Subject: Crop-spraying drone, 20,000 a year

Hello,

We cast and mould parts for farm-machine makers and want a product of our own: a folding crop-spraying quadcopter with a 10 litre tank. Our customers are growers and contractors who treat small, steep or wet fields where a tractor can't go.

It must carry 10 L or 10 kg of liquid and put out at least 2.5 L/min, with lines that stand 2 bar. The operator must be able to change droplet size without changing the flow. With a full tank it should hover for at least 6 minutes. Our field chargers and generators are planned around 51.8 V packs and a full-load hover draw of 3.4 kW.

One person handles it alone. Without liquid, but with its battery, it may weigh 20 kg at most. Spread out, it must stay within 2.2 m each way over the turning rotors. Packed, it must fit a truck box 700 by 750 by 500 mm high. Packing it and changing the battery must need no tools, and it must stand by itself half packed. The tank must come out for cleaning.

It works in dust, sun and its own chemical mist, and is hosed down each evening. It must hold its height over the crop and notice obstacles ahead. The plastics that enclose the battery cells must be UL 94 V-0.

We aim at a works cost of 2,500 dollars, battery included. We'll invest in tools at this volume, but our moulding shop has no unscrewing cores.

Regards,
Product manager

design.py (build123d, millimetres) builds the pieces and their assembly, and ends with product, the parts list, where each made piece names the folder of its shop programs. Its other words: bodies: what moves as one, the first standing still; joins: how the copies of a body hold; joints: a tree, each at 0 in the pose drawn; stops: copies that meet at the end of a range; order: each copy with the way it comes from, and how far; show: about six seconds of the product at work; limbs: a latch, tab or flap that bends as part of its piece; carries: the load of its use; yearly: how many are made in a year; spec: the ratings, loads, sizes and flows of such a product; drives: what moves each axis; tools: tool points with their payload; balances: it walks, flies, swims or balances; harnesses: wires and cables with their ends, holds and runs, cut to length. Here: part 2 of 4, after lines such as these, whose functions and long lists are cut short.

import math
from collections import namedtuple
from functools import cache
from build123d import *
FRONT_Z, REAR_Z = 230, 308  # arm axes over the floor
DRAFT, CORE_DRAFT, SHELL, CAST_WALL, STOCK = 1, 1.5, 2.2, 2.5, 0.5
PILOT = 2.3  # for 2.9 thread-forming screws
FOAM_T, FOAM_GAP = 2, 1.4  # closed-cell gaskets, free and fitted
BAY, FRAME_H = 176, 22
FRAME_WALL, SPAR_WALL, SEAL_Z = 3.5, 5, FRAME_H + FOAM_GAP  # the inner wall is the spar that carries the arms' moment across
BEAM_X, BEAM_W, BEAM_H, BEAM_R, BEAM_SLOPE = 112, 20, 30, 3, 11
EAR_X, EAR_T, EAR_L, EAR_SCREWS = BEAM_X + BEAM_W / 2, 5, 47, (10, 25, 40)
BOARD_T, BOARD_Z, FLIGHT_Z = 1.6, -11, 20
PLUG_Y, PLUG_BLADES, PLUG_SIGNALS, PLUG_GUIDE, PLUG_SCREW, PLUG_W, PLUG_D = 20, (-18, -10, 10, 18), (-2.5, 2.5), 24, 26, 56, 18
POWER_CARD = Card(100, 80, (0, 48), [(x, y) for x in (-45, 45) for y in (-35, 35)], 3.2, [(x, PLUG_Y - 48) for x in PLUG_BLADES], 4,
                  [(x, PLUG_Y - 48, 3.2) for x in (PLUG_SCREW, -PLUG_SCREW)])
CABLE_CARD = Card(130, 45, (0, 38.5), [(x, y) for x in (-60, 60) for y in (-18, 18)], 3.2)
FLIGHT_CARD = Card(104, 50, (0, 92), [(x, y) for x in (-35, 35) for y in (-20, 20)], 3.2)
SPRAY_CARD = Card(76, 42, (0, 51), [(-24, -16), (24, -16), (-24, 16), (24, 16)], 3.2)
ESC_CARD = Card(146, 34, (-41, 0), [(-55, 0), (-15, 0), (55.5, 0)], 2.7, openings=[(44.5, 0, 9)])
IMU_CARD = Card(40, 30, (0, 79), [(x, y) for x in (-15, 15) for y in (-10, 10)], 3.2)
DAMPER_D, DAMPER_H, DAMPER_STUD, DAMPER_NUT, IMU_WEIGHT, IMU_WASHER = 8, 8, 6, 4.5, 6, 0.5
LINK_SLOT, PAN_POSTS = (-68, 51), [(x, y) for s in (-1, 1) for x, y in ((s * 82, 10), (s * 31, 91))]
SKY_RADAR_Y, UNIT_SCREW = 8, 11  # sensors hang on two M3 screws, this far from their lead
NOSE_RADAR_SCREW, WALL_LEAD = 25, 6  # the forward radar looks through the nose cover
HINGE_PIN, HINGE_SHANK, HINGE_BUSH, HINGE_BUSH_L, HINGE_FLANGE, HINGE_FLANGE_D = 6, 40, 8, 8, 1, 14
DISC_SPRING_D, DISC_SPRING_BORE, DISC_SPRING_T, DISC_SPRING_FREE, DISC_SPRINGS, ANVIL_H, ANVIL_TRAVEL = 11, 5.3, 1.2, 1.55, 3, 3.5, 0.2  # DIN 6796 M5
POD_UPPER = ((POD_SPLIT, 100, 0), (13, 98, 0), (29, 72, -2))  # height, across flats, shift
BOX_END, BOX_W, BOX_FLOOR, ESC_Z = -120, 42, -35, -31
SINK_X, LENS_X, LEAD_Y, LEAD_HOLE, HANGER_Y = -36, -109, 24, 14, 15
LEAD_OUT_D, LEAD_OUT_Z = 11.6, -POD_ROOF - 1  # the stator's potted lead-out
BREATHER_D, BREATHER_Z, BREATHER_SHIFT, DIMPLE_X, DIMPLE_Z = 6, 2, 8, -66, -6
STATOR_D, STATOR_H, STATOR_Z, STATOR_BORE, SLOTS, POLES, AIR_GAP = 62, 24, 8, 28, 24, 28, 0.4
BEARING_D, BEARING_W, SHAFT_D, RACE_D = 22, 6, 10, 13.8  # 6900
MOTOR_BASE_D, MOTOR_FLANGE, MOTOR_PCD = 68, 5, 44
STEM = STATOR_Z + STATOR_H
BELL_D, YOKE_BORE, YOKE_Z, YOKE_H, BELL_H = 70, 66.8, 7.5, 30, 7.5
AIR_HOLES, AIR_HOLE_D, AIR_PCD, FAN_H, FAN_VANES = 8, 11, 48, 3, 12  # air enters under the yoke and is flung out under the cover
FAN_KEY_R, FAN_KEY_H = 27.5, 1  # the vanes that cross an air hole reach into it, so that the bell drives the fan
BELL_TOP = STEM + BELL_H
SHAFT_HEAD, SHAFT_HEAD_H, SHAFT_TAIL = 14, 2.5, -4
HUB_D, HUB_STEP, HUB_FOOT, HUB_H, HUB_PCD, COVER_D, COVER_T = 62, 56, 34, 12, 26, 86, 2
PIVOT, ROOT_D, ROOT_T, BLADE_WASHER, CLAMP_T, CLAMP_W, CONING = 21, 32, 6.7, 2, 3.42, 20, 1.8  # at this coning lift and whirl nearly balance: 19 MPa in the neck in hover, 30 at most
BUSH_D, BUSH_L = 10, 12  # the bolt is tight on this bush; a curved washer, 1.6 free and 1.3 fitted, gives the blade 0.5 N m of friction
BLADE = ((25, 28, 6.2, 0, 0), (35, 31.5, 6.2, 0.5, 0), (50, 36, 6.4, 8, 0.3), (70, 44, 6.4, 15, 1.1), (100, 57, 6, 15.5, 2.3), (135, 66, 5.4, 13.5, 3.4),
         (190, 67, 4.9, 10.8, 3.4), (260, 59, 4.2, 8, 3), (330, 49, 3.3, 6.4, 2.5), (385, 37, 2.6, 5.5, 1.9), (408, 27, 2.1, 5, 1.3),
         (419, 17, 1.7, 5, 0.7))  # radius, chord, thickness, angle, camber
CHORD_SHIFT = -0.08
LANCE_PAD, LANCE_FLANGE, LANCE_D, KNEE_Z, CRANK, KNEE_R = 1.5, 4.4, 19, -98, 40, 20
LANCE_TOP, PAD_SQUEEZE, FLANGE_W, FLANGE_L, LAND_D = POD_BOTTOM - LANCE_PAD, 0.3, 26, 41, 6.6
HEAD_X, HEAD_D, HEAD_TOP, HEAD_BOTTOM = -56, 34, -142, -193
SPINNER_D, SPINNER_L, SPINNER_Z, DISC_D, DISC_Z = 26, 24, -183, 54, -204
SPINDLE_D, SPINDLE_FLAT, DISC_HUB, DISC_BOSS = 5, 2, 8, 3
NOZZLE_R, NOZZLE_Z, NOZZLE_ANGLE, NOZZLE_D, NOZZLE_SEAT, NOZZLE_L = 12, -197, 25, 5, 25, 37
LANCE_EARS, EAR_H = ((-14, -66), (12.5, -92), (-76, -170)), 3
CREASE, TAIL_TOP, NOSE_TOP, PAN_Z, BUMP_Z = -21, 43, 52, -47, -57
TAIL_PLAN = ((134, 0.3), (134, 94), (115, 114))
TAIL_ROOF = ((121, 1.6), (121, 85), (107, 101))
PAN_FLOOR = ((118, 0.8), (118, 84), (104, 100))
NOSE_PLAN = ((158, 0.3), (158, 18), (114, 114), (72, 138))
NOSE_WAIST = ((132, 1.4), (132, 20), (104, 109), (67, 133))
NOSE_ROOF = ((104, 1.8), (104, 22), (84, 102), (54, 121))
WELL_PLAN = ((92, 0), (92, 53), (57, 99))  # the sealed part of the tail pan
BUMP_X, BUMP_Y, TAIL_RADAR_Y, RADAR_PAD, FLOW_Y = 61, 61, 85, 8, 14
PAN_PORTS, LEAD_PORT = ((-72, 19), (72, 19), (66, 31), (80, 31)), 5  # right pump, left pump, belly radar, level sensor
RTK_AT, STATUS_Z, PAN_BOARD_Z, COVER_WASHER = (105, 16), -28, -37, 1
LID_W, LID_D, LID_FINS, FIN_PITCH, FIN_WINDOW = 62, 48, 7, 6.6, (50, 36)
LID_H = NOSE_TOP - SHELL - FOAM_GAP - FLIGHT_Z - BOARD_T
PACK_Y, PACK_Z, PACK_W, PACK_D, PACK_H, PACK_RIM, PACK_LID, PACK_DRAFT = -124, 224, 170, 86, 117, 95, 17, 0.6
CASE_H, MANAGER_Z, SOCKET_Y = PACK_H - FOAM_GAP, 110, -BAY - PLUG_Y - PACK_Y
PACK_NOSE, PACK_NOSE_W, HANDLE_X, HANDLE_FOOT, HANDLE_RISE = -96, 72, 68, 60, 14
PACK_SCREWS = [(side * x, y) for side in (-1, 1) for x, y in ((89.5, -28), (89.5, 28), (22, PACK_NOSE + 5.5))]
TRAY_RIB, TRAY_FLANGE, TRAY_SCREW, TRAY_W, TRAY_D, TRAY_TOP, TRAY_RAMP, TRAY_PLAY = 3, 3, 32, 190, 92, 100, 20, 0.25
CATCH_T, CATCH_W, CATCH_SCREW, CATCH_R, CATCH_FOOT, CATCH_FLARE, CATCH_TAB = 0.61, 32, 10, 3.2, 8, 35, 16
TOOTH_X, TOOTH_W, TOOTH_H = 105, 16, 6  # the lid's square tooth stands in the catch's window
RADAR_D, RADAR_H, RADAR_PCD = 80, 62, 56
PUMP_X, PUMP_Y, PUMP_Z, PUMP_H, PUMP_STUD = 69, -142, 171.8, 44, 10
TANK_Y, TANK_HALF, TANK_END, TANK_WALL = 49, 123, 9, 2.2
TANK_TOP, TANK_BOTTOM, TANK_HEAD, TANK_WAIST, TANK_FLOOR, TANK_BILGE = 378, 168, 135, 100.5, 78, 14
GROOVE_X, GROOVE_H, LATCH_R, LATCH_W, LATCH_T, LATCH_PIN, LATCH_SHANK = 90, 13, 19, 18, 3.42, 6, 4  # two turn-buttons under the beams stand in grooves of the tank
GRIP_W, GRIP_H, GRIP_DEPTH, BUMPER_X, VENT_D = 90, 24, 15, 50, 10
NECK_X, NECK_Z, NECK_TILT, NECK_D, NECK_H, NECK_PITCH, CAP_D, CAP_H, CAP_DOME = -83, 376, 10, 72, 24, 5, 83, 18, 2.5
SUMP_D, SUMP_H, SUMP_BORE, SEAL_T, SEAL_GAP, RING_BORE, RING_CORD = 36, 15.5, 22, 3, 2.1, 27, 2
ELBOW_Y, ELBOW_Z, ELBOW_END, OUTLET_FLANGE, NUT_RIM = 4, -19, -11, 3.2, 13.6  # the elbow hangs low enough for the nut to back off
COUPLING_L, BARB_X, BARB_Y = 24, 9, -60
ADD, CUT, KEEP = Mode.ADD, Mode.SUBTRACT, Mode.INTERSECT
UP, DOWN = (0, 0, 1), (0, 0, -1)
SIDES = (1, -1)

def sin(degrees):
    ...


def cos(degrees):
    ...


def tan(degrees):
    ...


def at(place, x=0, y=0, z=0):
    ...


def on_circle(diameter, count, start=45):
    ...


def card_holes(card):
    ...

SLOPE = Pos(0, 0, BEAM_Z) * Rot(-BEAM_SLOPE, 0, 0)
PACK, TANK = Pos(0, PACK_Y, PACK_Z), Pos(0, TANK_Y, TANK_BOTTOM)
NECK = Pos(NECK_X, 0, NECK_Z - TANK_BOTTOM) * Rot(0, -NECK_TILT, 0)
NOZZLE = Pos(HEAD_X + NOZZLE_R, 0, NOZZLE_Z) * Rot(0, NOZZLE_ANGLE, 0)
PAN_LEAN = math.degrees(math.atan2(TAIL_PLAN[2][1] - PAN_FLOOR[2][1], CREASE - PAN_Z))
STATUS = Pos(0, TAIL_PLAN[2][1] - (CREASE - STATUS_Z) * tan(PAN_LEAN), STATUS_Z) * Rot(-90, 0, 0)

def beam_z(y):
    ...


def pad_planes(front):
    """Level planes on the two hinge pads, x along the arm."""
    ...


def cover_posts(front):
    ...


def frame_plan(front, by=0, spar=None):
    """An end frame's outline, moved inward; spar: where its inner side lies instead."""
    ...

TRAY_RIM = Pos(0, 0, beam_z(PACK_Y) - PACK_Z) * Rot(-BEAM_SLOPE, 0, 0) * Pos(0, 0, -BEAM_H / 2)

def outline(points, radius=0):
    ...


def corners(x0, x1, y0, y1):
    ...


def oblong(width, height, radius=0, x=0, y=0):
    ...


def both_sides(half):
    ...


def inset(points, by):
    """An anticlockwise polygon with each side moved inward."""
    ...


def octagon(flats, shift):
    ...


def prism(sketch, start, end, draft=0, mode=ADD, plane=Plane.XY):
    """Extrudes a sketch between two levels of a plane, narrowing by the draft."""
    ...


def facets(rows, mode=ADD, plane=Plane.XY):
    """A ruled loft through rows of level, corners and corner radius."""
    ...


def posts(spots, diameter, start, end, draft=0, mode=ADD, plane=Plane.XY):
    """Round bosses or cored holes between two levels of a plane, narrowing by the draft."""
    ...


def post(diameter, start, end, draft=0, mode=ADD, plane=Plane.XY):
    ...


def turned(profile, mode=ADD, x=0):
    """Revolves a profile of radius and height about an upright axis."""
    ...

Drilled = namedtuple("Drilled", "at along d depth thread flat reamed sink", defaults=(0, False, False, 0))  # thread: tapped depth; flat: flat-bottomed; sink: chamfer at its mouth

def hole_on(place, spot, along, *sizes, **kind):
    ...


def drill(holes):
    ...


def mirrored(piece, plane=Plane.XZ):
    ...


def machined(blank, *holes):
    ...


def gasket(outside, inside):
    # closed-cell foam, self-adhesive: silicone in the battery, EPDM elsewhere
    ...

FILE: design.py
def gasket_edge(by):
    with BuildSketch() as sketch:
        add(outline(octagon(POD_UPPER[0][1] - 2 * by, 0), 12 - by))
        add(outline(inset(corners(BOX_END, -12, -BOX_W / 2, BOX_W / 2), by), 3 - by / 2))
    return sketch.sketch


def make_pod_gasket():
    """Keeps spray out, with the grommet at the tube's end; the board is varnished as well."""
    with BuildPart() as part:
        prism(gasket_edge(0), 0, 1)
        prism(gasket_edge(3.2), 0, 1, mode=CUT)
    return part.part


def make_lamp_lens():
    with BuildPart() as part:
        prism(oblong(19, 39, 4), 0, 9, 8)
        fillet(part.edges().group_by(Axis.Z)[-1], 2)
        prism(oblong(15, 35, 2), 0, 7, 8, CUT)
    return part.part


def make_thermal_pad():
    # self-adhesive, ceramic-filled silicone
    with BuildPart() as part:
        prism(oblong(14, 30, 2), 0, 2)
    return part.part


# ---- Motor and propeller
EDGE = 0.4
BASE_OUTSIDE = [(STATOR_BORE / 2 - EDGE, STEM), (STATOR_BORE / 2, STEM - EDGE), (STATOR_BORE / 2, STATOR_Z), (16, STATOR_Z), (16, MOTOR_FLANGE),
                (25, MOTOR_FLANGE), (MOTOR_BASE_D / 2, 2.5), (MOTOR_BASE_D / 2, 0)]  # the flange falls away to let the air in
SEAT_R = (BEARING_D + 0.02) / 2  # with retaining compound
BEARING_SEAT = [(SEAT_R + EDGE, 0), (SEAT_R, EDGE), (SEAT_R, BEARING_W), (9.5, BEARING_W)]
MOTOR_BASE_HOLES = [*[Drilled((*spot, 0), UP, 4, MOTOR_FLANGE + 3, MOTOR_FLANGE + 1.5) for spot in on_circle(MOTOR_PCD, 4)], Drilled((0, LEAD_Y, 0), UP, LEAD_HOLE, MOTOR_FLANGE + 1)]


def make_motor_base():
    with BuildPart() as part:
        turned([*BASE_OUTSIDE, *BEARING_SEAT, *[(r, STEM - z) for r, z in reversed(BEARING_SEAT)]])
        drill(MOTOR_BASE_HOLES)
    return part.part


BELL_BORE, BELL_SPIGOT, BELL_RECESS = SHAFT_D - 0.03, YOKE_BORE + 0.09, (17.5, 30.4, 3.5)  # the yoke is shrunk on; the recess clears the windings
BELL_OUTSIDE = [(6.6, 0), (6.6, 0.7), (BELL_SPIGOT / 2 - EDGE, 0.7), (BELL_SPIGOT / 2, 0.7 + EDGE), (BELL_SPIGOT / 2, 5.5), (BELL_D / 2, 5.5), (BELL_D / 2, BELL_H)]
BELL_HOLES = [Drilled((*spot, BELL_H), DOWN, 3, BELL_H + 2, BELL_H + 0.5) for spot in on_circle(HUB_PCD, 4)]


def make_motor_bell():
    with BuildPart() as part:
        turned([(BELL_BORE / 2, 0), *BELL_OUTSIDE, (BELL_BORE / 2 + EDGE, BELL_H), (BELL_BORE / 2, BELL_H - EDGE)])
        turned(corners(*BELL_RECESS[:2], 0, BELL_RECESS[2]), CUT)
        posts(on_circle(AIR_PCD, AIR_HOLES, 22.5), AIR_HOLE_D, 0, BELL_H, mode=CUT)
        drill(BELL_HOLES)
    return part.part


def make_rotor_yoke():
    with BuildPart() as part:
        post(BELL_D, 0, YOKE_H)
        post(YOKE_BORE, 0, YOKE_H, mode=CUT)
        chamfer(part.edges().group_by(Axis.Z)[-1], 0.3)
    return part.part


CLIP_GROOVE, JOURNAL_D = (-1.55, -0.5), SHAFT_D + 0.009  # m5, for the turning inner rings


def make_motor_shaft():
    with BuildPart() as part:
        post(JOURNAL_D, SHAFT_TAIL, BELL_TOP)
        chamfer(part.edges().group_by(Axis.Z)[0], 0.6)
        post(SHAFT_HEAD - 0.05, BELL_TOP, BELL_TOP + SHAFT_HEAD_H)  # the head centres the hub
        turned(corners(4, SHAFT_D, *CLIP_GROOVE), CUT)  # groove for DIN 6799 8
    return part.part


def make_motor_cover():
    """A radial fan under a roof that throws off spray; the origin lies under the roof."""
    rim = COVER_D / 2
    with BuildPart() as part:
        turned([(HUB_STEP / 2 + 0.2, 0), (35.5, 0), (rim - 2.2, -2), (rim - 2, -4), (rim, -4), (rim - 0.3, -0.6), (36, COVER_T), (HUB_STEP / 2 + 0.3, COVER_T)])
        for k in range(FAN_VANES):
            vane = Plane(Rot(0, 0, (k + 0.5) * 360 / FAN_VANES))
            prism(outline(corners(22, 39, -0.8, 0.8)), 0, -FAN_H, 2, plane=vane)
            if k % 3 != 1:  # every third vane lies between two holes
                prism(outline(corners(22, FAN_KEY_R, -0.8, 0.8)), 0, -FAN_H - FAN_KEY_H, 2, plane=vane)
    return part.part


HUB_OUTSIDE = [(HUB_FOOT / 2, 0), (HUB_FOOT / 2, FAN_H), (HUB_STEP / 2 - EDGE, FAN_H), (HUB_STEP / 2, FAN_H + EDGE), (HUB_STEP / 2, FAN_H + COVER_T),
               (HUB_D / 2, FAN_H + COVER_T), (HUB_D / 2, HUB_H)]
HUB_SEAT = 4.5
HUB_HOLES = [*[Drilled((*spot, HUB_H), DOWN, 3.3, HUB_H + 1) for spot in on_circle(HUB_PCD, 4)],
             *[Drilled((*spot, HUB_H), DOWN, 6, HUB_H - HUB_SEAT, flat=True) for spot in on_circle(HUB_PCD, 4)],
             *[Drilled((side * PIVOT, 0, HUB_H), DOWN, 6, HUB_H + 4, HUB_H + 2) for side in SIDES]]


def make_blade_hub():
    with BuildPart() as part:
        turned([(SHAFT_HEAD / 2, EDGE), (SHAFT_HEAD / 2 + EDGE, 0), *HUB_OUTSIDE, (SHAFT_HEAD / 2, HUB_H)])
        drill(HUB_HOLES)
    return part.part


def make_blade_clamp():
    with BuildPart() as part:
        with BuildSketch():
            SlotCenterToCenter(2 * PIVOT, CLAMP_W)
            with Locations((PIVOT, 0), (-PIVOT, 0)):
                Circle(3.1, mode=CUT)
        extrude(amount=CLAMP_T)
    return part.part


def ring(outside, bore, height):
    with BuildPart() as part:
        post(outside, 0, height)
        post(bore, 0, height, mode=CUT)
    return part.part


def make_blade_washer():
    return ring(CLAMP_W, BUSH_D + 0.3, BLADE_WASHER)


def chord_height(radius, angle, y):
    return max(radius - BLADE[1][0], 0) * tan(CONING) + y * tan(angle)


def aerofoil(radius, chord, thickness, angle, camber):
    """An undercambered section, its leading edge toward +y."""
    edges = []
    for side in SIDES:
        points = []
        for turn in range(0, 181, 20):
            y = chord * (0.5 * cos(turn) + CHORD_SHIFT)
            mean = chord_height(radius, angle, y) + camber * sin(turn) ** 2
            points.append((radius - PIVOT, y, mean + side * thickness / 2 * sin(turn) * (0.93 + 0.4 * cos(turn))))
        edges.append(Edge.make_spline(points, parameters=list(range(len(points)))))
    return Face(Wire(edges))


@cache
def make_ccw_blade():
    with BuildPart() as part:
        loft([aerofoil(*station) for station in BLADE])
        for face in (ROOT_T / 2, -ROOT_T / 2):
            post(ROOT_D, 0.25, face, 2)
        post(BUSH_D + 0.25, -ROOT_T, ROOT_T, mode=CUT)
    return part.part


def make_cw_blade():
    return mirrored(make_ccw_blade())


# ---- Lance and atomiser
def lance_pipe(diameter, top, mode):
    reach = HEAD_X + 6
    with BuildLine(Plane.XZ) as path:
        FilletPolyline((0, top), (0, KNEE_Z), (reach, KNEE_Z + reach / tan(CRANK)), radius=KNEE_R)
    with BuildSketch(Plane.XY.offset(top)) as section:
        Circle(diameter / 2)
    sweep(section.sketch, path.line, mode=mode)


def lance_half(ear_height, hole):
    """The half shell on +y: flange, cranked stem and the atomiser's housing."""
    r, seat, top = HEAD_D / 2, SPINNER_D / 2, SPINNER_Z + SPINNER_L
    room = r - SHELL
    with BuildPart() as part:
        lance_pipe(LANCE_D, LANCE_TOP - 1, ADD)
        turned([(0, LANCE_TOP - 2), (11, LANCE_TOP - 2), (11, -75), (9, -78), (0, -78)])
        turned([(0, HEAD_TOP), (r - 3, HEAD_TOP - 2), (r, HEAD_TOP - 5), (r, HEAD_BOTTOM + 2), (0, HEAD_BOTTOM)], x=HEAD_X)
        post(NOZZLE_D + 4.4, 9, NOZZLE_SEAT, plane=Plane(NOZZLE))
        prism(oblong(FLANGE_W, LANCE_FLANGE, 1, 0, LANCE_TOP - LANCE_FLANGE / 2), 0, -FLANGE_L / 2, 0.6, plane=Plane.XZ)
        turned([(0, HEAD_TOP - SHELL), (room - 2, HEAD_TOP - 4.1), (room, HEAD_TOP - 6), (room, top + 2.4), (seat - 2, top + 1.8), (seat - 2, top), (seat, top),
                (seat, top - 1.5), (room, top - 2), (room, SPINNER_Z + 2), (seat, SPINNER_Z + 1.5), (seat, SPINNER_Z), (seat - 2, SPINNER_Z), (seat - 2, SPINNER_Z - 1.8),
                (room, SPINNER_Z - 2.4), (room, HEAD_BOTTOM + 4), (3, HEAD_BOTTOM + 2.5), (3, HEAD_BOTTOM - 1), (0, HEAD_BOTTOM - 1)], CUT, HEAD_X)  # two ribs bed the motor
        post(NOZZLE_D + 0.05, 0, NOZZLE_L, mode=CUT, plane=Plane(NOZZLE))
        lance_pipe(LANCE_D - 2 * SHELL, LANCE_TOP + 1, CUT)
        split(bisect_by=Plane.XZ, keep=Keep.BOTTOM)
        posts(LANCE_EARS, 8, 0, -ear_height, DRAFT, plane=Plane.XZ)
        posts(LANCE_EARS, hole, 0, -ear_height, mode=CUT, plane=Plane.XZ)
        prism(outline([(-1.7, HANGER_Y - 2), (1.7, HANGER_Y - 2), (1.9, HANGER_Y + 8), (-1.9, HANGER_Y + 8)], 1), LANCE_TOP + 1, LANCE_TOP - LANCE_FLANGE - 1, mode=CUT)
    return part.part


def make_lance_shell():
    return lance_half(7, PILOT)


def make_lance_cover():
    return mirrored(lance_half(EAR_H, 3.2))


def make_flange_pad():
    with BuildPart() as part:
        prism(oblong(FLANGE_L, FLANGE_W, 3), 0, LANCE_PAD + PAD_SQUEEZE)
        post(14, 0, LANCE_PAD + PAD_SQUEEZE, mode=CUT)
        posts(both_sides([(HANGER_Y, 0)]), LAND_D, 0, LANCE_PAD + PAD_SQUEEZE, mode=CUT)
    return part.part


NOZZLE_BORE = 2.5
NOZZLE_BARB, BARB_L = 5.4, 3
NOZZLE_OUTSIDE = [(2.2, 0), (NOZZLE_D / 2, 0.3), (NOZZLE_D / 2, NOZZLE_SEAT), (3.5, NOZZLE_SEAT), (3.5, NOZZLE_SEAT + 2), (2.3, NOZZLE_SEAT + 2),
                  (2.3, NOZZLE_L - BARB_L), (NOZZLE_BARB / 2, NOZZLE_L - BARB_L), (NOZZLE_BARB / 2, NOZZLE_L - BARB_L + 0.4), (1.9, NOZZLE_L)]


def make_feed_nozzle():
    with BuildPart() as part:
        turned([(NOZZLE_BORE / 2, 0), *NOZZLE_OUTSIDE, (NOZZLE_BORE / 2, NOZZLE_L)])  # barbed spigot for 6 x 4 hose
    return part.part


def flatted(play=0):
    with BuildSketch() as sketch:
        Circle(SPINDLE_D / 2 + play)
        add(oblong(2, SPINDLE_D, 0, SPINDLE_FLAT + play + 1), mode=CUT)
    return sketch.sketch


def make_spray_disc():
    with BuildPart() as part:
        post(DISC_D, 0, 2, 3)
        post(9.4, 2, DISC_HUB, DRAFT)
        post(9, 0, -DISC_BOSS, 10)
        for k in range(18):
            prism(oblong(11, 1.2, 0, 20.5), 2, 4.5, 2, plane=Plane(Rot(0, 0, 20 * k)))  # ribs that throw the drops
        prism(flatted(0.06), DISC_HUB, 0, mode=CUT)
        post(2.7, 0, -DISC_BOSS, mode=CUT)
    return part.part


# ---- Covers
@cache
def cover_skin(front, wall=0):
    plan = both_sides(NOSE_PLAN if front else TAIL_PLAN)
    if front:
        rows = [(CREASE, plan), (27 - wall, inset(plan, 0.9)), (35 - wall / 2, both_sides(NOSE_WAIST)), (NOSE_TOP - wall, inset(both_sides(NOSE_ROOF), -wall / 30))]
    else:
        rows = [(CREASE, plan), (28 - wall / 2, inset(plan, 0.9)), (TAIL_TOP - wall, both_sides(TAIL_ROOF))]
    with BuildPart() as part:
        facets([(z, inset(points, wall), 8 - wall) for z, points in rows])
        if not front:  # scoop for the hand that lifts the battery
            facets([(20 - 1.2 * wall, corners(-46 - wall, 46 + wall, 114, 140), 4 + wall), (TAIL_TOP + 3 - 1.2 * wall, corners(-57 - wall, 57 + wall, 78, 140), 4 + wall)], CUT)
            prism(oblong(PACK_NOSE_W + 5 + 2 * wall, 2 * (wall + 2.5 - PACK_NOSE - PACK_Y - BAY), 8 + wall), TAIL_TOP + 1, SEAL_Z + SHELL - wall, DRAFT, CUT)  # pocket for the battery's nose
    return part.part


def frame_opening():
    with BuildPart() as part:
        prism(oblong(400, 104), CREASE, SEAL_Z, 2)
    return part.part


def round_hinge(pad, by=0):
    """The room of a hinge on its pad's plane, grown by so much."""
    return inset(corners(-1.6, 60, *((-30, 26) if pad.origin.X > 0 else (-26, 30))), -by)


def cover_notches(front):
    """Openings for the hinges, outside the gasket, and for the battery plug or the flight controller's fins."""
    top = NOSE_TOP if front else TAIL_TOP
    with BuildPart() as part:
        for pad in pad_planes(front):
            prism(outline(round_hinge(pad), 3), top + 1, CREASE, DRAFT, plane=pad)
        if front:
            prism(oblong(*FIN_WINDOW, 3, *FLIGHT_CARD.centre), top + 1, top - SHELL, 3)
        else:
            prism(oblong(PLUG_W + 2.4, PLUG_D + 2.4, 4, 0, PLUG_Y), SEAL_Z + SHELL + 1, SEAL_Z, 3)
    return part.part


def cover(front):
    top = NOSE_TOP if front else TAIL_TOP
    with BuildPart() as skirt:  # comes down from the roof on to the frame's gasket
        facets([(z, frame_plan(front, by, -8), 0) for z, by in ((SEAL_Z, 1.3), (top, 1))])
        for pad in pad_planes(front):
            prism(outline(round_hinge(pad, 1.9)), SEAL_Z, top, -DRAFT, plane=pad)
        facets([(z, frame_plan(front, by, -6), 1) for z, by in ((SEAL_Z, 2.8), (top, 3.1))], CUT)
    with BuildPart() as room:
        add(cover_skin(front, SHELL))
        add(skirt.part, mode=CUT)
        add(frame_opening())
        posts(cover_posts(front), 12.4, top, FRAME_H, DRAFT, CUT)
    with BuildPart() as part:
        add(cover_skin(front))
        add(room.part, mode=CUT)
        add(cover_notches(front), mode=CUT)
        posts(cover_posts(front), 8.6, top, FRAME_H + SHELL, DRAFT, CUT)
        posts(cover_posts(front), 3.4, FRAME_H + SHELL, FRAME_H, mode=CUT)
        if not front:
            posts(both_sides([RTK_AT]), 10.4, top, top - SHELL, mode=CUT)
    return part.part


def make_nose_cover():
    return cover(True)


def make_tail_cover():
    return cover(False)


PAN_UNITS = ((BUMP_X, BUMP_Y, BUMP_Z), (-BUMP_X, BUMP_Y, BUMP_Z), (0, FLOW_Y, PAN_Z), (0, TAIL_RADAR_Y, PAN_Z))  # camera, lamp, flow meter, radar


@cache
def pan_skin(wall=0):
    with BuildPart() as part:
        facets([(CREASE, inset(both_sides(TAIL_PLAN), wall), 8 - wall), (PAN_Z, inset(both_sides(PAN_FLOOR), wall), 8 - wall)])
        if wall:
            split(bisect_by=Plane.XY.offset(PAN_Z + wall))
        for side in SIDES:
            prism(oblong(48 - 2 * wall, 38 - 2 * wall, 8 - wall, side * BUMP_X, BUMP_Y), PAN_Z + SHELL, BUMP_Z + wall, 18)
    return part.part


def pan_notches():
    """Room for the leg sockets and the clasps."""
    with BuildPart() as part:
        for side in SIDES:
            prism(oblong(96, 112, 1.5, side * 139.6, 0), PAN_Z - 1, CREASE, DRAFT)
    return part.part


@cache
def moulded_tail_pan():
    rim, well = -SEAL_Z, both_sides([(WELL_PLAN[0][0], -10), *WELL_PLAN[1:]])
    with BuildPart() as wall:
        facets([(z, inset(well, by), 4) for z, by in ((rim, 0.8), (BUMP_Z, 0.45))])
        for side in SIDES:
            prism(oblong(60, 115, 0, side * (WELL_PLAN[0][0] + 20), 0), rim, BUMP_Z, -DRAFT)
        facets([(z, inset(well, by), 2.5) for z, by in ((rim, 2.2), (BUMP_Z, 2.55))], CUT)
    with BuildPart() as room:
        add(pan_skin(SHELL))
        add(wall.part, mode=CUT)
    with BuildPart() as part:
        add(pan_skin())
        add(room.part, mode=CUT)
        add(pan_notches(), mode=CUT)
        prism(oblong(280, 104), CREASE + 1, rim, 2, CUT)
        posts(card_holes(SPRAY_CARD), 6.4, PAN_Z + SHELL, PAN_BOARD_Z, DRAFT)
        posts(card_holes(SPRAY_CARD), PILOT, PAN_BOARD_Z, PAN_Z + 1.5, mode=CUT)
        posts(PAN_POSTS, 3.4, PAN_Z, PAN_Z + SHELL, mode=CUT)
        posts(PAN_PORTS, LEAD_PORT, PAN_Z, PAN_Z + SHELL, mode=CUT)
        posts(both_sides([(100, 78)]), 5, PAN_Z, PAN_Z + SHELL, mode=CUT)  # drains, outside the well
        for x, y, z in PAN_UNITS:
            posts([(x, y)], 11, z, z + SHELL, mode=CUT)
            posts([(x + side * UNIT_SCREW, y) for side in SIDES], 3.4, z, z + SHELL, mode=CUT)
    return part.part


STATUS_STEM = 15
STATUS_HOLE = hole_on(STATUS, (0, 0, 2), DOWN, 5, STATUS_STEM + 2)


def make_tail_pan():
    return machined(moulded_tail_pan(), STATUS_HOLE)


def make_pan_gasket():
    return gasket(outline(inset(both_sides(WELL_PLAN), -0.4), 3), outline(inset(both_sides(WELL_PLAN), 3.6), 2))


def make_fin_gasket():
    return gasket(oblong(LID_W - 2, LID_D - 2, 2), oblong(*FIN_WINDOW, 3))


def make_plug_gasket():
    with BuildPart() as part:  # twice as thick as the others, so that the plug can float
        prism(oblong(PLUG_W + 10, PLUG_D + 10, 4), 0, 2 * FOAM_T)
        prism(oblong(PLUG_W, PLUG_D, 3), 0, 2 * FOAM_T, mode=CUT)
    return part.part


STATUS_SEAT = Plane(Rot(-PAN_LEAN, 0, 0))


def make_status_lens():
    """Its stem leads the light out of the pan's well."""
    with BuildPart() as part:
        prism(oblong(16.4, 7.6, 3), -3, 5, 2)
        prism(oblong(30, 30), 0, 1.6, mode=KEEP, plane=STATUS_SEAT)
        with BuildPart():
            post(4.95, 2, -STATUS_STEM, 0.5)
            split(bisect_by=STATUS_SEAT, keep=Keep.BOTTOM)
    return part.part


def make_radar_bracket():
    with BuildPart() as part:
        prism(oblong(46, 18, 4), 0, RADAR_PAD, 2)
        post(11, 0, RADAR_PAD, DRAFT, CUT)
        posts(both_sides([(UNIT_SCREW, 0)]), 3.7, 0, RADAR_PAD, DRAFT, CUT)
        for side in SIDES:
            prism(oblong(5.5, 13, 1.5, side * 17.7), 0, RADAR_PAD - SHELL, DRAFT, CUT)
            posts([(side * 10.5, y * 5.2) for y in SIDES], 3.4, 0, RADAR_PAD - SHELL, DRAFT, CUT)
    return part.part


LID_EAR = 3


def make_avionics_lid():
    """Shields the flight controller and cools the radio; its shoulder shuts the nose cover's window, in which its fins stand."""
    with BuildPart() as part:
        prism(oblong(LID_W, LID_D, 3), 0, LID_H, 2)
        for x, y in FLIGHT_CARD.holes:
            prism(oblong(10, 7, 2, x - math.copysign(1.5, x), y), 0, LID_EAR, 3)
        prism(oblong(LID_W - 4, LID_D - 4, 1.8), 0, LID_H - CAST_WALL, 2, CUT)
        for k in range(LID_FINS):
            prism(oblong(2.4, FIN_WINDOW[1] - 3, 0, (k - LID_FINS // 2) * FIN_PITCH), LID_H, LID_H + 11, CORE_DRAFT)
        posts(FLIGHT_CARD.holes, 3.6, LID_EAR, 0, 3, CUT)
    return part.part


def board(card):
    with BuildPart() as part:
        prism(oblong(card.length, card.width, 2), 0, BOARD_T)
        posts(card.holes, card.hole_d, 0, BOARD_T, mode=CUT)
        if card.leads:
            posts(card.leads, card.lead_d, 0, BOARD_T, mode=CUT)
        for x, y, diameter in card.openings:
            posts([(x, y)], diameter, 0, BOARD_T, mode=CUT)
    return part.part


def make_power_board():
    return board(POWER_CARD)


def make_cable_board():
    return board(CABLE_CARD)


def make_flight_board():
    return board(FLIGHT_CARD)


def make_spray_board():
    return board(SPRAY_CARD)


def make_esc_board():
    return board(ESC_CARD)


def make_imu_board():
    return board(IMU_CARD)


WEIGHT_HOLES = [Drilled((*spot, IMU_WEIGHT), DOWN, IMU_CARD.hole_d, IMU_WEIGHT + 1) for spot in IMU_CARD.holes]

def make_imu_weight():
    """With it the inertial unit weighs 64 g and swings at 20 Hz on its mounts, under the rotors' 42 and 85 Hz"""
    return machined(block(IMU_CARD.length, IMU_CARD.width, IMU_WEIGHT, 0), *WEIGHT_HOLES)


# ---- Battery
TRAY_UNDER = -TRAY_RIB - SHELL
PUMP_STUDS = [(side * PUMP_X + x * PUMP_STUD, PUMP_Y - PACK_Y) for side in SIDES for x in SIDES]
TRAY_SCREWS = [(side * BEAM_X, end * TRAY_SCREW, -TRAY_FLANGE) for side in SIDES for end in SIDES]


def make_battery_tray():
    """Ramped ribs catch the pack and have it centred long before it meets the plug."""
    top = 75
    with BuildPart() as flange:
        prism(oblong(2 * EAR_X - 1, TRAY_D + 6.4, 6), top, 20, DRAFT)
        split(bisect_by=Plane(TRAY_RIM).offset(-TRAY_FLANGE))
    with BuildPart() as collar:
        prism(oblong(TRAY_W + 4.4, TRAY_D + 4.4, 9), 35, TRAY_TOP, PACK_DRAFT)
        split(bisect_by=Plane(TRAY_RIM))
    with BuildPart() as part:
        prism(oblong(TRAY_W + 4, TRAY_D + 4, 9), top, TRAY_UNDER, PACK_DRAFT)
        add(flange.part)
        for y in (-20, 20):  # gussets under the flange
            facets([(20, corners(-TRAY_W / 2, TRAY_W / 2, y - 0.7, y + 0.7), 0), (48 - y * tan(BEAM_SLOPE), corners(-BEAM_X, BEAM_X, y - 1.1, y + 1.1), 0), (top, corners(-BEAM_X - 1, BEAM_X + 1, y - 1.4, y + 1.4), 0)])
        split(bisect_by=Plane(TRAY_RIM), keep=Keep.BOTTOM)
        add(collar.part)
        prism(oblong(TRAY_W, TRAY_D, 7), TRAY_TOP, -TRAY_RIB, PACK_DRAFT, CUT)
        for turn, pack, wall, apart in ((0, PACK_W, TRAY_W, 26), (90, PACK_D, TRAY_D, 60), (180, PACK_W, TRAY_W, 26), (270, PACK_D, TRAY_D, 60)):
            guide = lambda z: pack / 2 - (CASE_H - z) * tan(PACK_DRAFT) + TRAY_PLAY
            rows = ((-TRAY_RIB, guide(-TRAY_RIB), 1.6), (TRAY_TOP - TRAY_RAMP, guide(TRAY_TOP - TRAY_RAMP), 0.8), (TRAY_TOP - 0.1, wall / 2 + 0.1, 0.6))
            for y in (apart, -apart):
                facets([(z, corners(x, wall / 2 + 0.4, y - half, y + half), 0) for z, x, half in rows], plane=Plane(Rot(0, 0, turn)))
        for x in (-42, 42):
            prism(oblong(1.8, TRAY_D - 18, 0, x), -TRAY_RIB, 0, DRAFT)
        posts(on_circle(RADAR_PCD, 4) + PUMP_STUDS, 4.4, -TRAY_RIB, TRAY_UNDER, mode=CUT)
        posts(both_sides([(88, 38)]), 6, -TRAY_RIB, TRAY_UNDER, mode=CUT)  # drains
        posts([at(TRAY_RIM, x, y, z / 2)[:2] for x, y, z in TRAY_SCREWS], 5.4, 35, top, 0.5, CUT)
    return part.part


def pack_rim(by=0):
    """The outline of the seam between case and lid, moved inward."""
    with BuildSketch() as sketch:
        add(oblong(2 * (PACK_RIM - by), PACK_D - 2 * by, 7 - by))
        add(outline(inset(corners(-PACK_NOSE_W / 2, PACK_NOSE_W / 2, PACK_NOSE, 0), by), 7 - by))
    return sketch.sketch


def make_battery_case():
    foot = inset(corners(-PACK_W / 2, PACK_W / 2, -PACK_D / 2, PACK_D / 2), (CASE_H - 2) * tan(PACK_DRAFT))
    with BuildPart() as part:
        facets([(0, inset(foot, 2), 4), (2, foot, 6), (CASE_H, corners(-PACK_W / 2, PACK_W / 2, -PACK_D / 2, PACK_D / 2), 7)])
        prism(pack_rim(-0.2), CASE_H, CASE_H - EAR_H, DRAFT)
        prism(oblong(PACK_W - 2 * SHELL, PACK_D - 2 * SHELL, 5), CASE_H, SHELL, PACK_DRAFT, CUT)
        prism(oblong(PLUG_W + 3, PLUG_D + 1, 3, 0, SOCKET_Y), CASE_H, CASE_H - EAR_H, mode=CUT)
        posts(PACK_SCREWS, 3.2, CASE_H, CASE_H - EAR_H, mode=CUT)
    return part.part


def make_battery_gasket():
    """Seals the lid to the case, and the protection module round its socket"""
    with BuildPart() as part:
        add(gasket(pack_rim(-0.2), oblong(PACK_W - 2 * SHELL, PACK_D - 7, 5)))
        prism(oblong(PLUG_W + 3, PLUG_D + 1, 3, 0, SOCKET_Y), 0, FOAM_T, mode=CUT)
        posts(PACK_SCREWS, 5.6, 0, FOAM_T, mode=CUT)
    return part.part


BAR_X, BAR_Y, BAR_L, BAR_T, CELL_PAD = 48, 18, 30, 1.9, 3  # the poles lie off centre, so a stack turned round misses the bars


def make_bus_bar():
    # joins one pole of the cell stack to the protection module
    with BuildPart() as part:
        prism(oblong(16, BAR_L, 3), 0, BAR_T)
    return part.part


def make_cell_pad():
    with BuildPart() as part:
        prism(oblong(76, 74, 3), 0, CELL_PAD)
    return part.part


PANEL_Y = -27
PANEL = [(-20, PANEL_Y, 10), *[(x, PANEL_Y, 4) for x in (-4, 4, 12, 20)]]  # button and charge lights
LID_SHOULDER, FILM_T = 9, 0.25


def make_panel_film():
    # clear and self-adhesive; seals the button and the lights
    return block(60, 17, FILM_T, 3)


@cache
def lid_skin(wall=0):
    rows = ((0, PACK_RIM), (LID_SHOULDER - wall * 0.4, PACK_RIM - 0.2), (PACK_LID - wall, PACK_RIM - 8.2 + wall * 0.6))
    with BuildPart() as part:
        facets([(z, inset(corners(-x, x, z * tan(2) - PACK_D / 2, PACK_D / 2 - z * tan(2)), wall), 7 - wall) for z, x in rows])
        prism(outline(inset(corners(-PACK_NOSE_W / 2, PACK_NOSE_W / 2, PACK_NOSE, 0), wall), 7 - wall), 0, PACK_LID - wall, 2)
        facets([(z - wall, inset(corners(-44, 44, -16, 32), by - wall), 6 + wall) for z, by in ((PACK_LID - 7, 1.5), (PACK_LID + 1, 0))], CUT)  # room for fingers under the handle
    return part.part


def make_battery_lid():
    with BuildPart() as room:
        add(lid_skin(SHELL))
        posts(PACK_SCREWS, 7.6, PACK_LID, 0, 0.7, CUT)
        posts(both_sides([(HANDLE_X, 0)]), 7, PACK_LID, PACK_LID - 8, DRAFT, CUT)
    with BuildPart() as part:
        add(lid_skin())
        add(room.part, mode=CUT)
        posts(PACK_SCREWS, 5.4, 0, -FOAM_GAP, 3)  # lands that set the gasket's squeeze
        prism(outline(corners(PACK_RIM - 1.5, TOOTH_X, -TOOTH_W / 2, TOOTH_W / 2), 0.8), 0, TOOTH_H, DRAFT)
        for side in SIDES:
            prism(oblong(7, 4.4, 1, PACK_RIM + 4.2, side * 3.4), 0, TOOTH_H - SHELL, 2, CUT)
        for x, y in PACK_SCREWS:
            posts([(x, y)], PILOT + 0.1, -FOAM_GAP, PACK_LID - 4 if y < -PACK_D / 2 else 9, 0.6, CUT)
        posts(both_sides([(HANDLE_X, 0)]), PILOT, PACK_LID, PACK_LID - 8, mode=CUT)
        for x, y, diameter in PANEL:
            posts([(x, y)], diameter + 0.5, PACK_LID, PACK_LID - SHELL, mode=CUT)
    return part.part


def make_battery_handle():
    foot, rise = HANDLE_FOOT, HANDLE_RISE
    with BuildPart() as part:
        with BuildSketch(Plane.XZ) as strap:
            with BuildLine():
                Polyline((foot, 0), (HANDLE_X + 7, 0), (HANDLE_X + 7, EAR_H), (foot + 2, EAR_H))
                ThreePointArc((foot + 2, EAR_H), (0, rise + 4), (-foot - 2, EAR_H))
                Polyline((-foot - 2, EAR_H), (-HANDLE_X - 7, EAR_H), (-HANDLE_X - 7, 0), (-foot, 0))
                ThreePointArc((-foot, 0), (0, rise), (foot, 0))
            make_face()
        extrude(strap.sketch, amount=15, both=True)
        prism(oblong(2 * HANDLE_X + 13, 24, 5), 0, rise + 5, 2, KEEP)
        posts(both_sides([(HANDLE_X, 0)]), 3.2, 0, EAR_H, mode=CUT)
    return part.part


CATCH_HOLD = PACK_Z + PACK_H + TOOTH_H - beam_z(PACK_Y) + 0.2
CATCH_WINDOW = corners(CATCH_HOLD - TOOTH_H - 2, CATCH_HOLD, -TOOTH_W / 2 - 1, TOOTH_W / 2 + 1)
CATCH_STEM, CATCH_ROOT, CATCH_SWING = CATCH_HOLD + 4, 19, 9


def make_battery_catch():
    """A leaf that the lid's tooth pushes aside on its way down; a thumb on the tab frees it. +x points to the battery."""
    with BuildPart() as part:
        with BuildLine(Plane.XZ):
            stem = Line((CATCH_T / 2, -CATCH_FOOT), (CATCH_T / 2, CATCH_STEM))
            knee = JernArc(stem @ 1, stem % 1, CATCH_R + CATCH_T / 2, CATCH_FLARE)
            Line(knee @ 1, knee @ 1 + (knee % 1) * CATCH_TAB)
        sweep(Pos(0, 0, -CATCH_FOOT) * oblong(CATCH_T, CATCH_W, 0, CATCH_T / 2))
        prism(outline([(y, z) for z, y in reversed(CATCH_WINDOW)], 0.6), -1, 2, mode=CUT, plane=Plane.YZ)
        posts(both_sides([(CATCH_SCREW, 0)]), 3.3, -1, 2, mode=CUT, plane=Plane.YZ)
    return part.part


# ---- Tank
def tank_section(y, wall):
    """The outline across the tank at y from its parting plane; its shoulders follow the side beams."""
    fall, lean = y * tan(BEAM_SLOPE), abs(y) * tan(DRAFT)
    top = TANK_TOP - TANK_BOTTOM - (fall + lean if y > 0 else 0)
    shoulder = beam_z(TANK_Y + y) + BEAM_H / 2 / cos(BEAM_SLOPE) - TANK_BOTTOM
    floor = max(lean - fall, lean)
    half = [(TANK_FLOOR, floor), (TANK_WAIST, floor + TANK_BILGE), (TANK_WAIST, shoulder), (TANK_HEAD, shoulder), (TANK_HEAD, top - 20), (TANK_HEAD - 8, top)]
    return inset(both_sides([(x - lean, z) for x, z in half]), wall)


THREAD_DEPTH, THREAD_PLAY, THREAD_W, THREAD_TURNS, LOAD_FLANK, BACK_FLANK = 1.8, 0.3, 1.9, 1.5, 10, 35  # buttress thread, 1.5 deep in engagement
NECK_THREAD, SUMP_THREAD = NECK_H - 13, 4.5 - SUMP_H  # where the loaded flanks start
THREAD_GROOVE, RUN_OUT, FLOOR_LAND = 2.7, 1.5 * NECK_PITCH, 1


def helical(diameter, start, behind, flanks, turns):
    """Winds a section of radial offset and height round a neck; behind: +1 where it lies above the loaded flank."""
    mean = (diameter + THREAD_DEPTH + THREAD_PLAY) / 2
    section = Wire.make_polygon([(mean + u, 0, behind * z) for u, z in flanks])
    path = Edge.make_helix(NECK_PITCH, NECK_PITCH * turns, mean)
    return Pos(0, 0, start) * Rot(0, 0, 45) * Solid.sweep(Face(section), Wire([path]), is_frenet=True)


def buttress(diameter, start, behind):
    root, crest = -(THREAD_DEPTH + THREAD_PLAY) / 2 - 0.4, (THREAD_DEPTH - THREAD_PLAY) / 2
    flanks = [(u, u * tan(LOAD_FLANK)) for u in (root, crest)] + [(u, THREAD_W - u * tan(BACK_FLANK)) for u in (crest, root)]
    return helical(diameter, start, behind, flanks, THREAD_TURNS)


Closure = namedtuple("Closure", "neck mouth floor start")  # the neck's diameter, and levels in the cap or nut


def threaded(blank, closure):
    """A moulded cap or nut with its bore, run-out and thread cut."""
    neck, mouth, floor, start = closure
    inward, root = math.copysign(1, floor - mouth), (THREAD_DEPTH + THREAD_PLAY) / 2
    flanks = [(u, u * tan(LOAD_FLANK)) for u in (-root, root)] + [(u, THREAD_GROOVE - u * tan(LOAD_FLANK)) for u in (root, -root)]
    with BuildPart() as part:
        add(blank)
        post(neck + 2 * THREAD_PLAY, mouth, floor, mode=CUT)
        for k in (-1, 0, 1):
            add(helical(neck, start + (k + (inward < 0)) * NECK_PITCH, inward, flanks, 1), mode=CUT)
        post(neck + 4 * root + 0.2, floor - inward * FLOOR_LAND, floor - inward * RUN_OUT, mode=CUT)
    return part.part


def neck_foot(wall):
    with BuildPart() as part:
        post(NECK_D + 41 - 2 * wall / cos(35), -20, 10, 35)
        posts([(14, 0)], 120 - 2 * wall, -20, 10, mode=KEEP)
    return part.part


@cache
def tank_skin(wall=0, neck=NECK_H):
    end = [(TANK_HALF - TANK_END + (TANK_END - wall) * sin(turn), TANK_END - (TANK_END - wall) * cos(turn)) for turn in (0, 30, 60, 90)]
    rows = [*[(-y, by) for y, by in reversed(end)], (0, wall), *end]
    sections = []
    for y, by in rows:
        with BuildSketch(Plane.XZ.offset(-y)) as section:
            points = tank_section(y, by)
            Polygon(*points, align=None)
            armpit = lambda v: abs(abs(v.X) - points[2][0]) + abs(v.Y - points[2][1]) < 0.01
            fillet([v for v in section.vertices() if not armpit(v)], 9 - wall)
            fillet([v for v in section.vertices() if armpit(v)], 5 + wall)
        sections.append(section.sketch.face())
    with BuildPart() as part:
        loft(sections, ruled=True)
        for side in SIDES:
            top, ledge = -BEAM_H / 2 - LATCH_T + GROOVE_H, -BEAM_H / 2 - LATCH_T - 0.1
            groove = corners(*sorted((side * GROOVE_X, side * 115)), ledge, top)
            facets([(y, inset(groove, -wall - abs(y) * tan(DRAFT)), 3 + wall) for y in (-140, 0, 140)], CUT, Plane(TANK.inverse() * SLOPE * Pos(0, TANK_Y, 0) * Plane.XZ.location))
            grip = Plane(Pos(0, side * TANK_HALF, tank_section(side * TANK_HALF, 0)[5][1] - 34) * Rot(side * 90 - BEAM_SLOPE, 0, 0))  # a pocket for each hand
            facets([(z, inset(corners(-GRIP_W / 2, GRIP_W / 2, -GRIP_H / 2, GRIP_H / 2), by - wall), 9 - by + wall)
                    for z, by in ((-6, -1), (GRIP_DEPTH - 3 + 0.4 * wall, 1), (GRIP_DEPTH + wall, 4 + 0.6 * wall))], CUT, grip)
        post(NECK_D - 2 * wall, -25, neck, plane=Plane(NECK))
        add(NECK * neck_foot(wall))
        post(SUMP_D - 2 * wall, 15, wall - SUMP_H)
        post(SUMP_D + 42 - 2 * wall / cos(55), 14, -1.4, 55)
        if not wall:
            add([NECK * buttress(NECK_D, NECK_THREAD, 1), buttress(SUMP_D, SUMP_THREAD, -1)])
    return part.part


LEVEL_PORT = Pos(-34, -30, tank_section(-30, 0)[0][1]) * Rot(-BEAM_SLOPE - DRAFT, 0, 0)
TANK_HOLES = [Drilled((0, 0, -SUMP_H), UP, SUMP_BORE, 5), hole_on(LEVEL_PORT, (0, 0, 0), UP, 12, 5)]


def make_tank():
    with BuildPart() as part:
        add(tank_skin())
        add(tank_skin(TANK_WALL, NECK_H + 1), mode=CUT)
        drill(TANK_HOLES)
    return part.part


CAP_BORE = Closure(NECK_D, SHELL - CAP_H, 0, NECK_THREAD - NECK_H - SEAL_GAP)
NUT_BORE = Closure(SUMP_D, NUT_RIM, -OUTLET_FLANGE, SUMP_THREAD + SUMP_H)


@cache
def moulded_tank_cap():
    """The origin lies under its roof."""
    with BuildPart() as part:
        post(CAP_D - 2.2, SHELL - CAP_H, SHELL, DRAFT)
        fillet(part.edges().group_by(Axis.Z)[-1], 1.5)
        posts(on_circle(CAP_D - 4, 12, 0), 4, SHELL - CAP_H, 0, DRAFT)
        post(NECK_D, SHELL - CAP_H, 0, DRAFT, CUT)
        post(24, SHELL, SHELL + CAP_DOME, 20)
        post(20, 0, CAP_DOME, 20, CUT)
        post(VENT_D, 0, 6, mode=CUT)  # for the vent
    return part.part


def make_tank_cap():
    return threaded(moulded_tank_cap(), CAP_BORE)


def make_cap_seal():
    # closed-cell polyethylene foam: 50 N squeeze it by 30%
    return ring(NECK_D + 2 * THREAD_PLAY + 0.4, NECK_D - 12, SEAL_T)


BARBS = [(side * BARB_X, ELBOW_Z) for side in SIDES]
OUTLET_HOLE = Drilled((0, ELBOW_END, ELBOW_Z), (0, 1, 0), 12, 17.6, 15.2)


@cache
def moulded_tank_outlet():
    """An elbow that the nut draws up to the sump's end, where the origin lies; its O-ring takes 150 N."""
    with BuildPart() as part:
        post(SUMP_D, 0, -OUTLET_FLANGE, DRAFT)
        posts([(0, ELBOW_Y)], 18.6, -OUTLET_FLANGE, ELBOW_Z - 9, DRAFT)
        posts([(0, ELBOW_Z)], 17.2, -ELBOW_Y, -ELBOW_END, DRAFT, plane=Plane.XZ)
        post(SUMP_BORE + 2.3, 0, -1, 3, CUT)
        turned(corners(RING_BORE / 2, RING_BORE / 2 + 2.6, -0.8 * RING_CORD, 0), CUT)
        posts([(0, ELBOW_Y)], 13.6, -1, ELBOW_Z - 6.6, DRAFT, CUT)
        posts([(0, ELBOW_Z)], 10, -ELBOW_END, -ELBOW_Y, DRAFT, CUT, Plane.XZ)
    return part.part


def make_tank_outlet():
    return machined(moulded_tank_outlet(), OUTLET_HOLE)


NUT_D = SUMP_D + 9.2


@cache
def moulded_outlet_nut():
    floor = -OUTLET_FLANGE - SHELL
    with BuildPart() as part:
        post(NUT_D, NUT_RIM, floor, DRAFT)
        posts(on_circle(NUT_D - 1.4, 12, 0), 3, NUT_RIM, floor, DRAFT)
        post(SUMP_D, NUT_RIM, -OUTLET_FLANGE, DRAFT, CUT)
        post(30, -OUTLET_FLANGE, floor, 3, CUT)
    return part.part


def make_outlet_nut():
    return threaded(moulded_outlet_nut(), NUT_BORE)


def make_tank_latch():
    with BuildPart() as part:
        with BuildSketch() as sketch:
            Circle(LATCH_R)
            Rectangle(3 * LATCH_R, LATCH_W, mode=KEEP)
            fillet(sketch.vertices(), 2)
            Circle(LATCH_PIN / 2 + 0.1, mode=CUT)
        extrude(amount=LATCH_T)
    return part.part


# ---- Bought parts
@cache
def screw(name):
    kind, size = name.split()
    d, length = (float(v) for v in size.lstrip("M").split("x"))
    key = {2.5: 2, 3: 2.5, 4: 3, 5: 4}.get(d, 2) if kind == "ISO4762" else {3: 2, 4: 2.5, 5: 3, 6: 4}.get(d, 2)
    if kind == "ISO4762":
        r, height = {2.5: 2.25, 3: 2.75, 4: 3.5, 5: 4.25}[d], d
        head = [(r, 0), (r, 0.9 * d), (0.9 * r, d)]
    elif kind == "ISO7380":
        r, height = {3: 2.85, 4: 3.8, 5: 4.75, 6: 5.25}[d], 0.55 * d
        head = [(r, 0), (r, 0.15 * height), (0.85 * r, 0.55 * height), (0.5 * r, height)]
    else:
        height, head = 2.4, [(2.75, 0), (2.75, 1.4), (1.8, 2.4)]
    with BuildPart() as part:
        turned([(0, -length), (0.38 * d, -length), (d / 2, 0.12 * d - length), (d / 2, 0), *head, (0, height)])
        prism(outline(on_circle(key / cos(30), 6, 0)), height, 0.4 * height, mode=CUT)
    return part.part


def nut(d, flats, height, collar=0):
    with BuildPart() as part:
        prism(outline(on_circle(flats / cos(30), 6, 0)), 0, height)
        if collar:
            post(flats - 0.5, height, height + collar, 18)
        post(d, 0, height + collar, mode=CUT)
    return part.part


def hex_bolt(d, length, flats, height):
    with BuildPart() as part:
        prism(outline(on_circle(flats / cos(30), 6, 0)), 0, height)
        turned([(0, -length), (0.38 * d, -length), (d / 2, 0.12 * d - length), (d / 2, 0), (0, 0)])
    return part.part


def shoulder_screw(d, shank, thread_d, thread_l, head, height):
    r, t = (d - 0.03) / 2, thread_d / 2
    with BuildPart() as part:
        turned([(0, -shank - thread_l), (t - 0.5, -shank - thread_l), (t, 0.5 - shank - thread_l), (t, -shank), (r, -shank), (r, 0), (head / 2, 0), (head / 2, height - 0.4), (head / 2 - 0.4, height), (0, height)])
        prism(outline(on_circle(3 / cos(30), 6, 0)), height, 0.3 * height, mode=CUT)
    return part.part


def curved_washer(outside, bore, thickness, height):
    """DIN 137 A, at its free height."""
    sag = height - thickness
    radius = (outside ** 2 / 4 + sag ** 2) / (2 * sag)
    with BuildPart() as part:
        posts([(0, radius)], 2 * radius, -outside, outside, plane=Plane.XZ)
        posts([(0, radius + thickness)], 2 * radius, -outside, outside, mode=CUT, plane=Plane.XZ)
        post(outside, -1, height + 1, mode=KEEP)
        post(bore, -1, height + 1, mode=CUT)
    return part.part


def conical_washer(height, outside=DISC_SPRING_D, bore=DISC_SPRING_BORE, thickness=DISC_SPRING_T):
    """It stands on its outer edge."""
    inner, rim = bore / 2, outside / 2
    with BuildPart() as part:
        turned([(inner, height - thickness), (rim - 0.5, 0), (rim, 0), (rim, thickness), (inner + 0.5, height), (inner, height)])
    return part.part


def o_ring(bore, cord):
    with BuildPart() as part:
        Torus((bore + cord) / 2, cord / 2)
    return part.part


def make_hinge_bush():
    r, bore = HINGE_BUSH / 2 + 0.02, HINGE_PIN / 2 + 0.01
    with BuildPart() as part:
        turned([(bore, HINGE_FLANGE - HINGE_BUSH_L), (r - 0.3, HINGE_FLANGE - HINGE_BUSH_L), (r, HINGE_FLANGE - HINGE_BUSH_L + 0.5), (r, 0),
                (HINGE_FLANGE_D / 2, 0), (HINGE_FLANGE_D / 2, HINGE_FLANGE), (bore, HINGE_FLANGE)])
    return part.part


def e_clip(groove, outside, thickness):
    with BuildPart() as part:
        add(ring(outside, groove, thickness))
        prism(oblong(outside, 0.8 * groove, 0, outside / 2), 0, thickness, mode=CUT)
    return part.part


def make_stator():
    with BuildPart() as part:
        with BuildSketch():
            Circle(STATOR_D / 2)
            with PolarLocations(STATOR_D / 2 - 5, SLOTS, 180 / SLOTS):
                Rectangle(12, 1.6, mode=CUT)  # air ways between the coils
            Circle(STATOR_BORE / 2 + 0.02, mode=CUT)
        extrude(amount=STATOR_H)
        with BuildSketch(Plane.XY.offset(-2.5)):
            with PolarLocations(24.5, SLOTS):
                Rectangle(9, 4)
        extrude(amount=STATOR_H + 5)
        posts([(0, LEAD_Y)], LEAD_OUT_D, 0, LEAD_OUT_Z - STATOR_Z)
    return part.part


def make_magnet_ring():
    # the single magnets are drawn as one ring
    with BuildPart() as part:
        with BuildSketch():
            Circle(YOKE_BORE / 2 - 0.03)
            Circle(STATOR_D / 2 + AIR_GAP, mode=CUT)
            with PolarLocations(STATOR_D / 2 + AIR_GAP, POLES):
                Rectangle(2.4, 1, mode=CUT)
        extrude(amount=STATOR_H + 1)
    return part.part


def make_atomiser_motor():
    with BuildPart() as part:
        post(SPINNER_D, 0, SPINNER_L)
        post(SPINDLE_D + 0.06, 0, SPINNER_L - 3, mode=CUT)
    return part.part


def make_atomiser_shaft():
    with BuildPart() as part:
        prism(flatted(), 0, DISC_HUB + 1)
        post(SPINDLE_D, DISC_HUB + 1, SPINNER_Z - DISC_Z + SPINNER_L - 3.1)
        post(2.5, 0, 5, mode=CUT)
    return part.part


def make_pump():
    """Head, motor and two spigots: inlet forward and below, outlet backward."""
    with BuildPart() as part:
        prism(oblong(50, PUMP_H, 5), -14, 14, plane=Plane.XZ)
        posts([(0, 5)], 32, -14, -62, plane=Plane.XZ)
        posts([(0, -17)], 6.5, -14, -26, plane=Plane.XZ)
        post(4.6, 14, 23, plane=Plane.XZ)
        posts([(0, -17)], 4, -26, 2, mode=CUT, plane=Plane.XZ)
        post(3, -2, 23, mode=CUT, plane=Plane.XZ)
        post(5, -19, 2, mode=CUT)
        posts([(0, 5)], 16.1, -20, -62, mode=CUT, plane=Plane.XZ)
        posts(both_sides([(PUMP_STUD, 0)]), 4, PUMP_H / 2, PUMP_H / 2 - 10, mode=CUT)
    return part.part


def make_pump_rotor():
    with BuildPart() as part:
        post(16, -20.1, -61.5, plane=Plane.XZ)
    return part.part


def damper(diameter, height, d, stud, depth):
    with BuildPart() as part:
        post(diameter, 0, height)
        post(d, 0, -stud)
        post(d, height, height - depth, mode=CUT)
    return part.part


def make_tank_coupling():
    """The socket of a quick coupling; its valve shuts when the hose fork is pulled out."""
    with BuildPart() as part:
        post(OUTLET_HOLE.d, 0, -8)
        prism(outline(on_circle(16 / cos(30), 6, 0)), 0, 6)
        post(16, 6, COUPLING_L)
        prism(oblong(4, 8, 1, 9), COUPLING_L - 7, COUPLING_L - 1)  # thumb latch
        post(7, -8, COUPLING_L, mode=CUT)
        post(10, 10, COUPLING_L, mode=CUT)
    return part.part


def make_hose_fork():
    tip = ELBOW_END - BARB_Y
    with BuildPart() as part:
        post(10, 10, COUPLING_L)
        prism(oblong(2 * BARB_X + 11, 11, 5), COUPLING_L, tip - 12)
        for x, _ in BARBS:  # barbed spigots for 8 x 6 hose
            turned([(0, tip - 12), (3.25, tip - 12), (3.25, tip - BARB_L), (3.7, tip - BARB_L), (2.8, tip), (0, tip)], x=x)
        post(7, 10, COUPLING_L + 6, mode=CUT)
        posts([(0, COUPLING_L + 6)], 7.4, -BARB_X - 2.5, BARB_X + 2.5, mode=CUT, plane=Plane.YZ)
        posts(both_sides([(BARB_X, 0)]), 4.6, COUPLING_L + 6, tip, mode=CUT)
    return part.part


def make_nose_radar():
    with BuildPart() as part:
        prism(oblong(2 * NOSE_RADAR_SCREW + 9, 34, 3), 0, SHELL)
        prism(oblong(2 * NOSE_RADAR_SCREW - 8, 34, 3), SHELL, 9)
        posts(both_sides([(NOSE_RADAR_SCREW, 0)]), 3.4, 0, SHELL, mode=CUT)
    return part.part


def hung_unit(width, depth, height, lens=0):
    """A sealed module that hangs from two M3 holes and looks toward +y."""
    with BuildPart() as part:
        prism(oblong(width, height, 3, 0, -height / 2), -depth / 2, depth / 2, plane=Plane.XZ)
        if lens:
            posts([(0, -height / 2)], lens, -depth / 2, -depth / 2 - 5, plane=Plane.XZ)
            posts([(0, -height / 2)], lens - 3, -depth / 2 - 5, -depth / 2 - 3, 40, CUT, Plane.XZ)
        posts(both_sides([(UNIT_SCREW, 0)]), 3, 0, -8, mode=CUT)
    return part.part


FLOW_W, FLOW_H, FLOW_IN, FLOW_OUT = 124, 28, (54, 10), (-10, -18)
VALVE_L, VALVE_THREAD, CLIP_W = 19, 6, 5


def make_flow_meter():
    with BuildPart() as part:
        add(hung_unit(FLOW_W, 32, FLOW_H))
        posts([FLOW_OUT], 4.6, -FLOW_W / 2 - 9, FLOW_W / 2 + 9, plane=Plane.YZ)
        posts(both_sides([FLOW_IN]), 6, -FLOW_H, VALVE_THREAD + 1.5 - FLOW_H, mode=CUT)
        posts(both_sides([FLOW_IN]), 3, -FLOW_H, FLOW_OUT[1], mode=CUT)
        posts(both_sides([(FLOW_IN[0], FLOW_OUT[1])]), 4, -13, 13, mode=CUT, plane=Plane.XZ)
        for side in SIDES:
            posts([FLOW_OUT], 3, side * FLOW_IN[0], side * (FLOW_W / 2 + 9), mode=CUT, plane=Plane.YZ)
    return part.part


def make_drip_valve():
    """Opens to the pump, and shuts against the 0.03 bar with which the tank would siphon."""
    with BuildPart() as part:
        post(6, 0, VALVE_THREAD)
        prism(outline(on_circle(10 / cos(30), 6, 0)), 0, -10)
        post(4.6, -10, -VALVE_L)
        post(3, VALVE_THREAD, -VALVE_L, mode=CUT)
    return part.part


def hose_clip(spigot):
    # drawn with the end of the hose that it squeezes
    with BuildPart() as part:
        post(spigot + 2.4, -1, -1 - CLIP_W)
        post(spigot, -1, -1 - CLIP_W, mode=CUT)
    return part.part


def make_cap_vent():
    with BuildPart() as part:
        r = VENT_D / 2  # its umbrella is left undrawn
        turned([(r - 1.5, -1.5), (r + 3, -1.5), (r + 3, 0), (r, 0), (r, SHELL), (r + 0.35, SHELL), (r - 0.3, SHELL + 1.2), (r - 1.5, SHELL + 1.2)])
    return part.part


def make_pod_breather():
    with BuildPart() as part:
        r = BREATHER_D / 2 + 0.07
        turned([(0, -CAST_WALL - 1), (r - 0.4, -CAST_WALL - 1), (r, -CAST_WALL), (r, 0), (r + 1, 0), (r + 0.7, 1), (r - 1, 1), (r - 1, 0), (0, 0)])
    return part.part


def make_belly_radar():
    with BuildPart() as part:
        post(RADAR_D, 0, -14)
        post(RADAR_D - 3, -14, -RADAR_H, 2)
        fillet(part.edges().group_by(Axis.Z)[0], 8)
        posts(on_circle(RADAR_PCD, 4), 4, 0, -8, mode=CUT)
    return part.part


def make_sky_radar():
    with BuildPart() as part:
        prism(oblong(34, 35, 3, 0, 14), 0, SHELL)
        prism(oblong(34, 26, 3, 0, 18.5), SHELL, 24)
        posts(both_sides([(UNIT_SCREW, 0)]), 3.4, 0, SHELL, mode=CUT)
    return part.part


def make_rtk_antenna():
    with BuildPart() as part:
        post(27, 0, 24, 2)
        fillet(part.edges().group_by(Axis.Z)[-1], 3)
        post(10, 0, -8)
    return part.part


AERIAL_BOOT = 5


def make_radio_aerial():
    with BuildPart() as part:
        prism(oblong(FLANGE_W, FLANGE_L, 3), 0, -SHELL)
        post(8, 0, AERIAL_BOOT, 10)  # leads the coax through the housing's wall
        post(6.5, -SHELL, -60, 0.6)
        fillet(part.edges().group_by(Axis.Z)[0], 2)
        posts([(0, side * HANGER_Y) for side in SIDES], 3.4, 0, -SHELL, mode=CUT)
    return part.part


PLUG_H = PACK_Z + CASE_H - EAR_H - REAR_Z - BOARD_Z - BOARD_T - 0.5
PLUG_SHOULDER = SEAL_Z - 2 * FOAM_GAP - BOARD_Z - BOARD_T
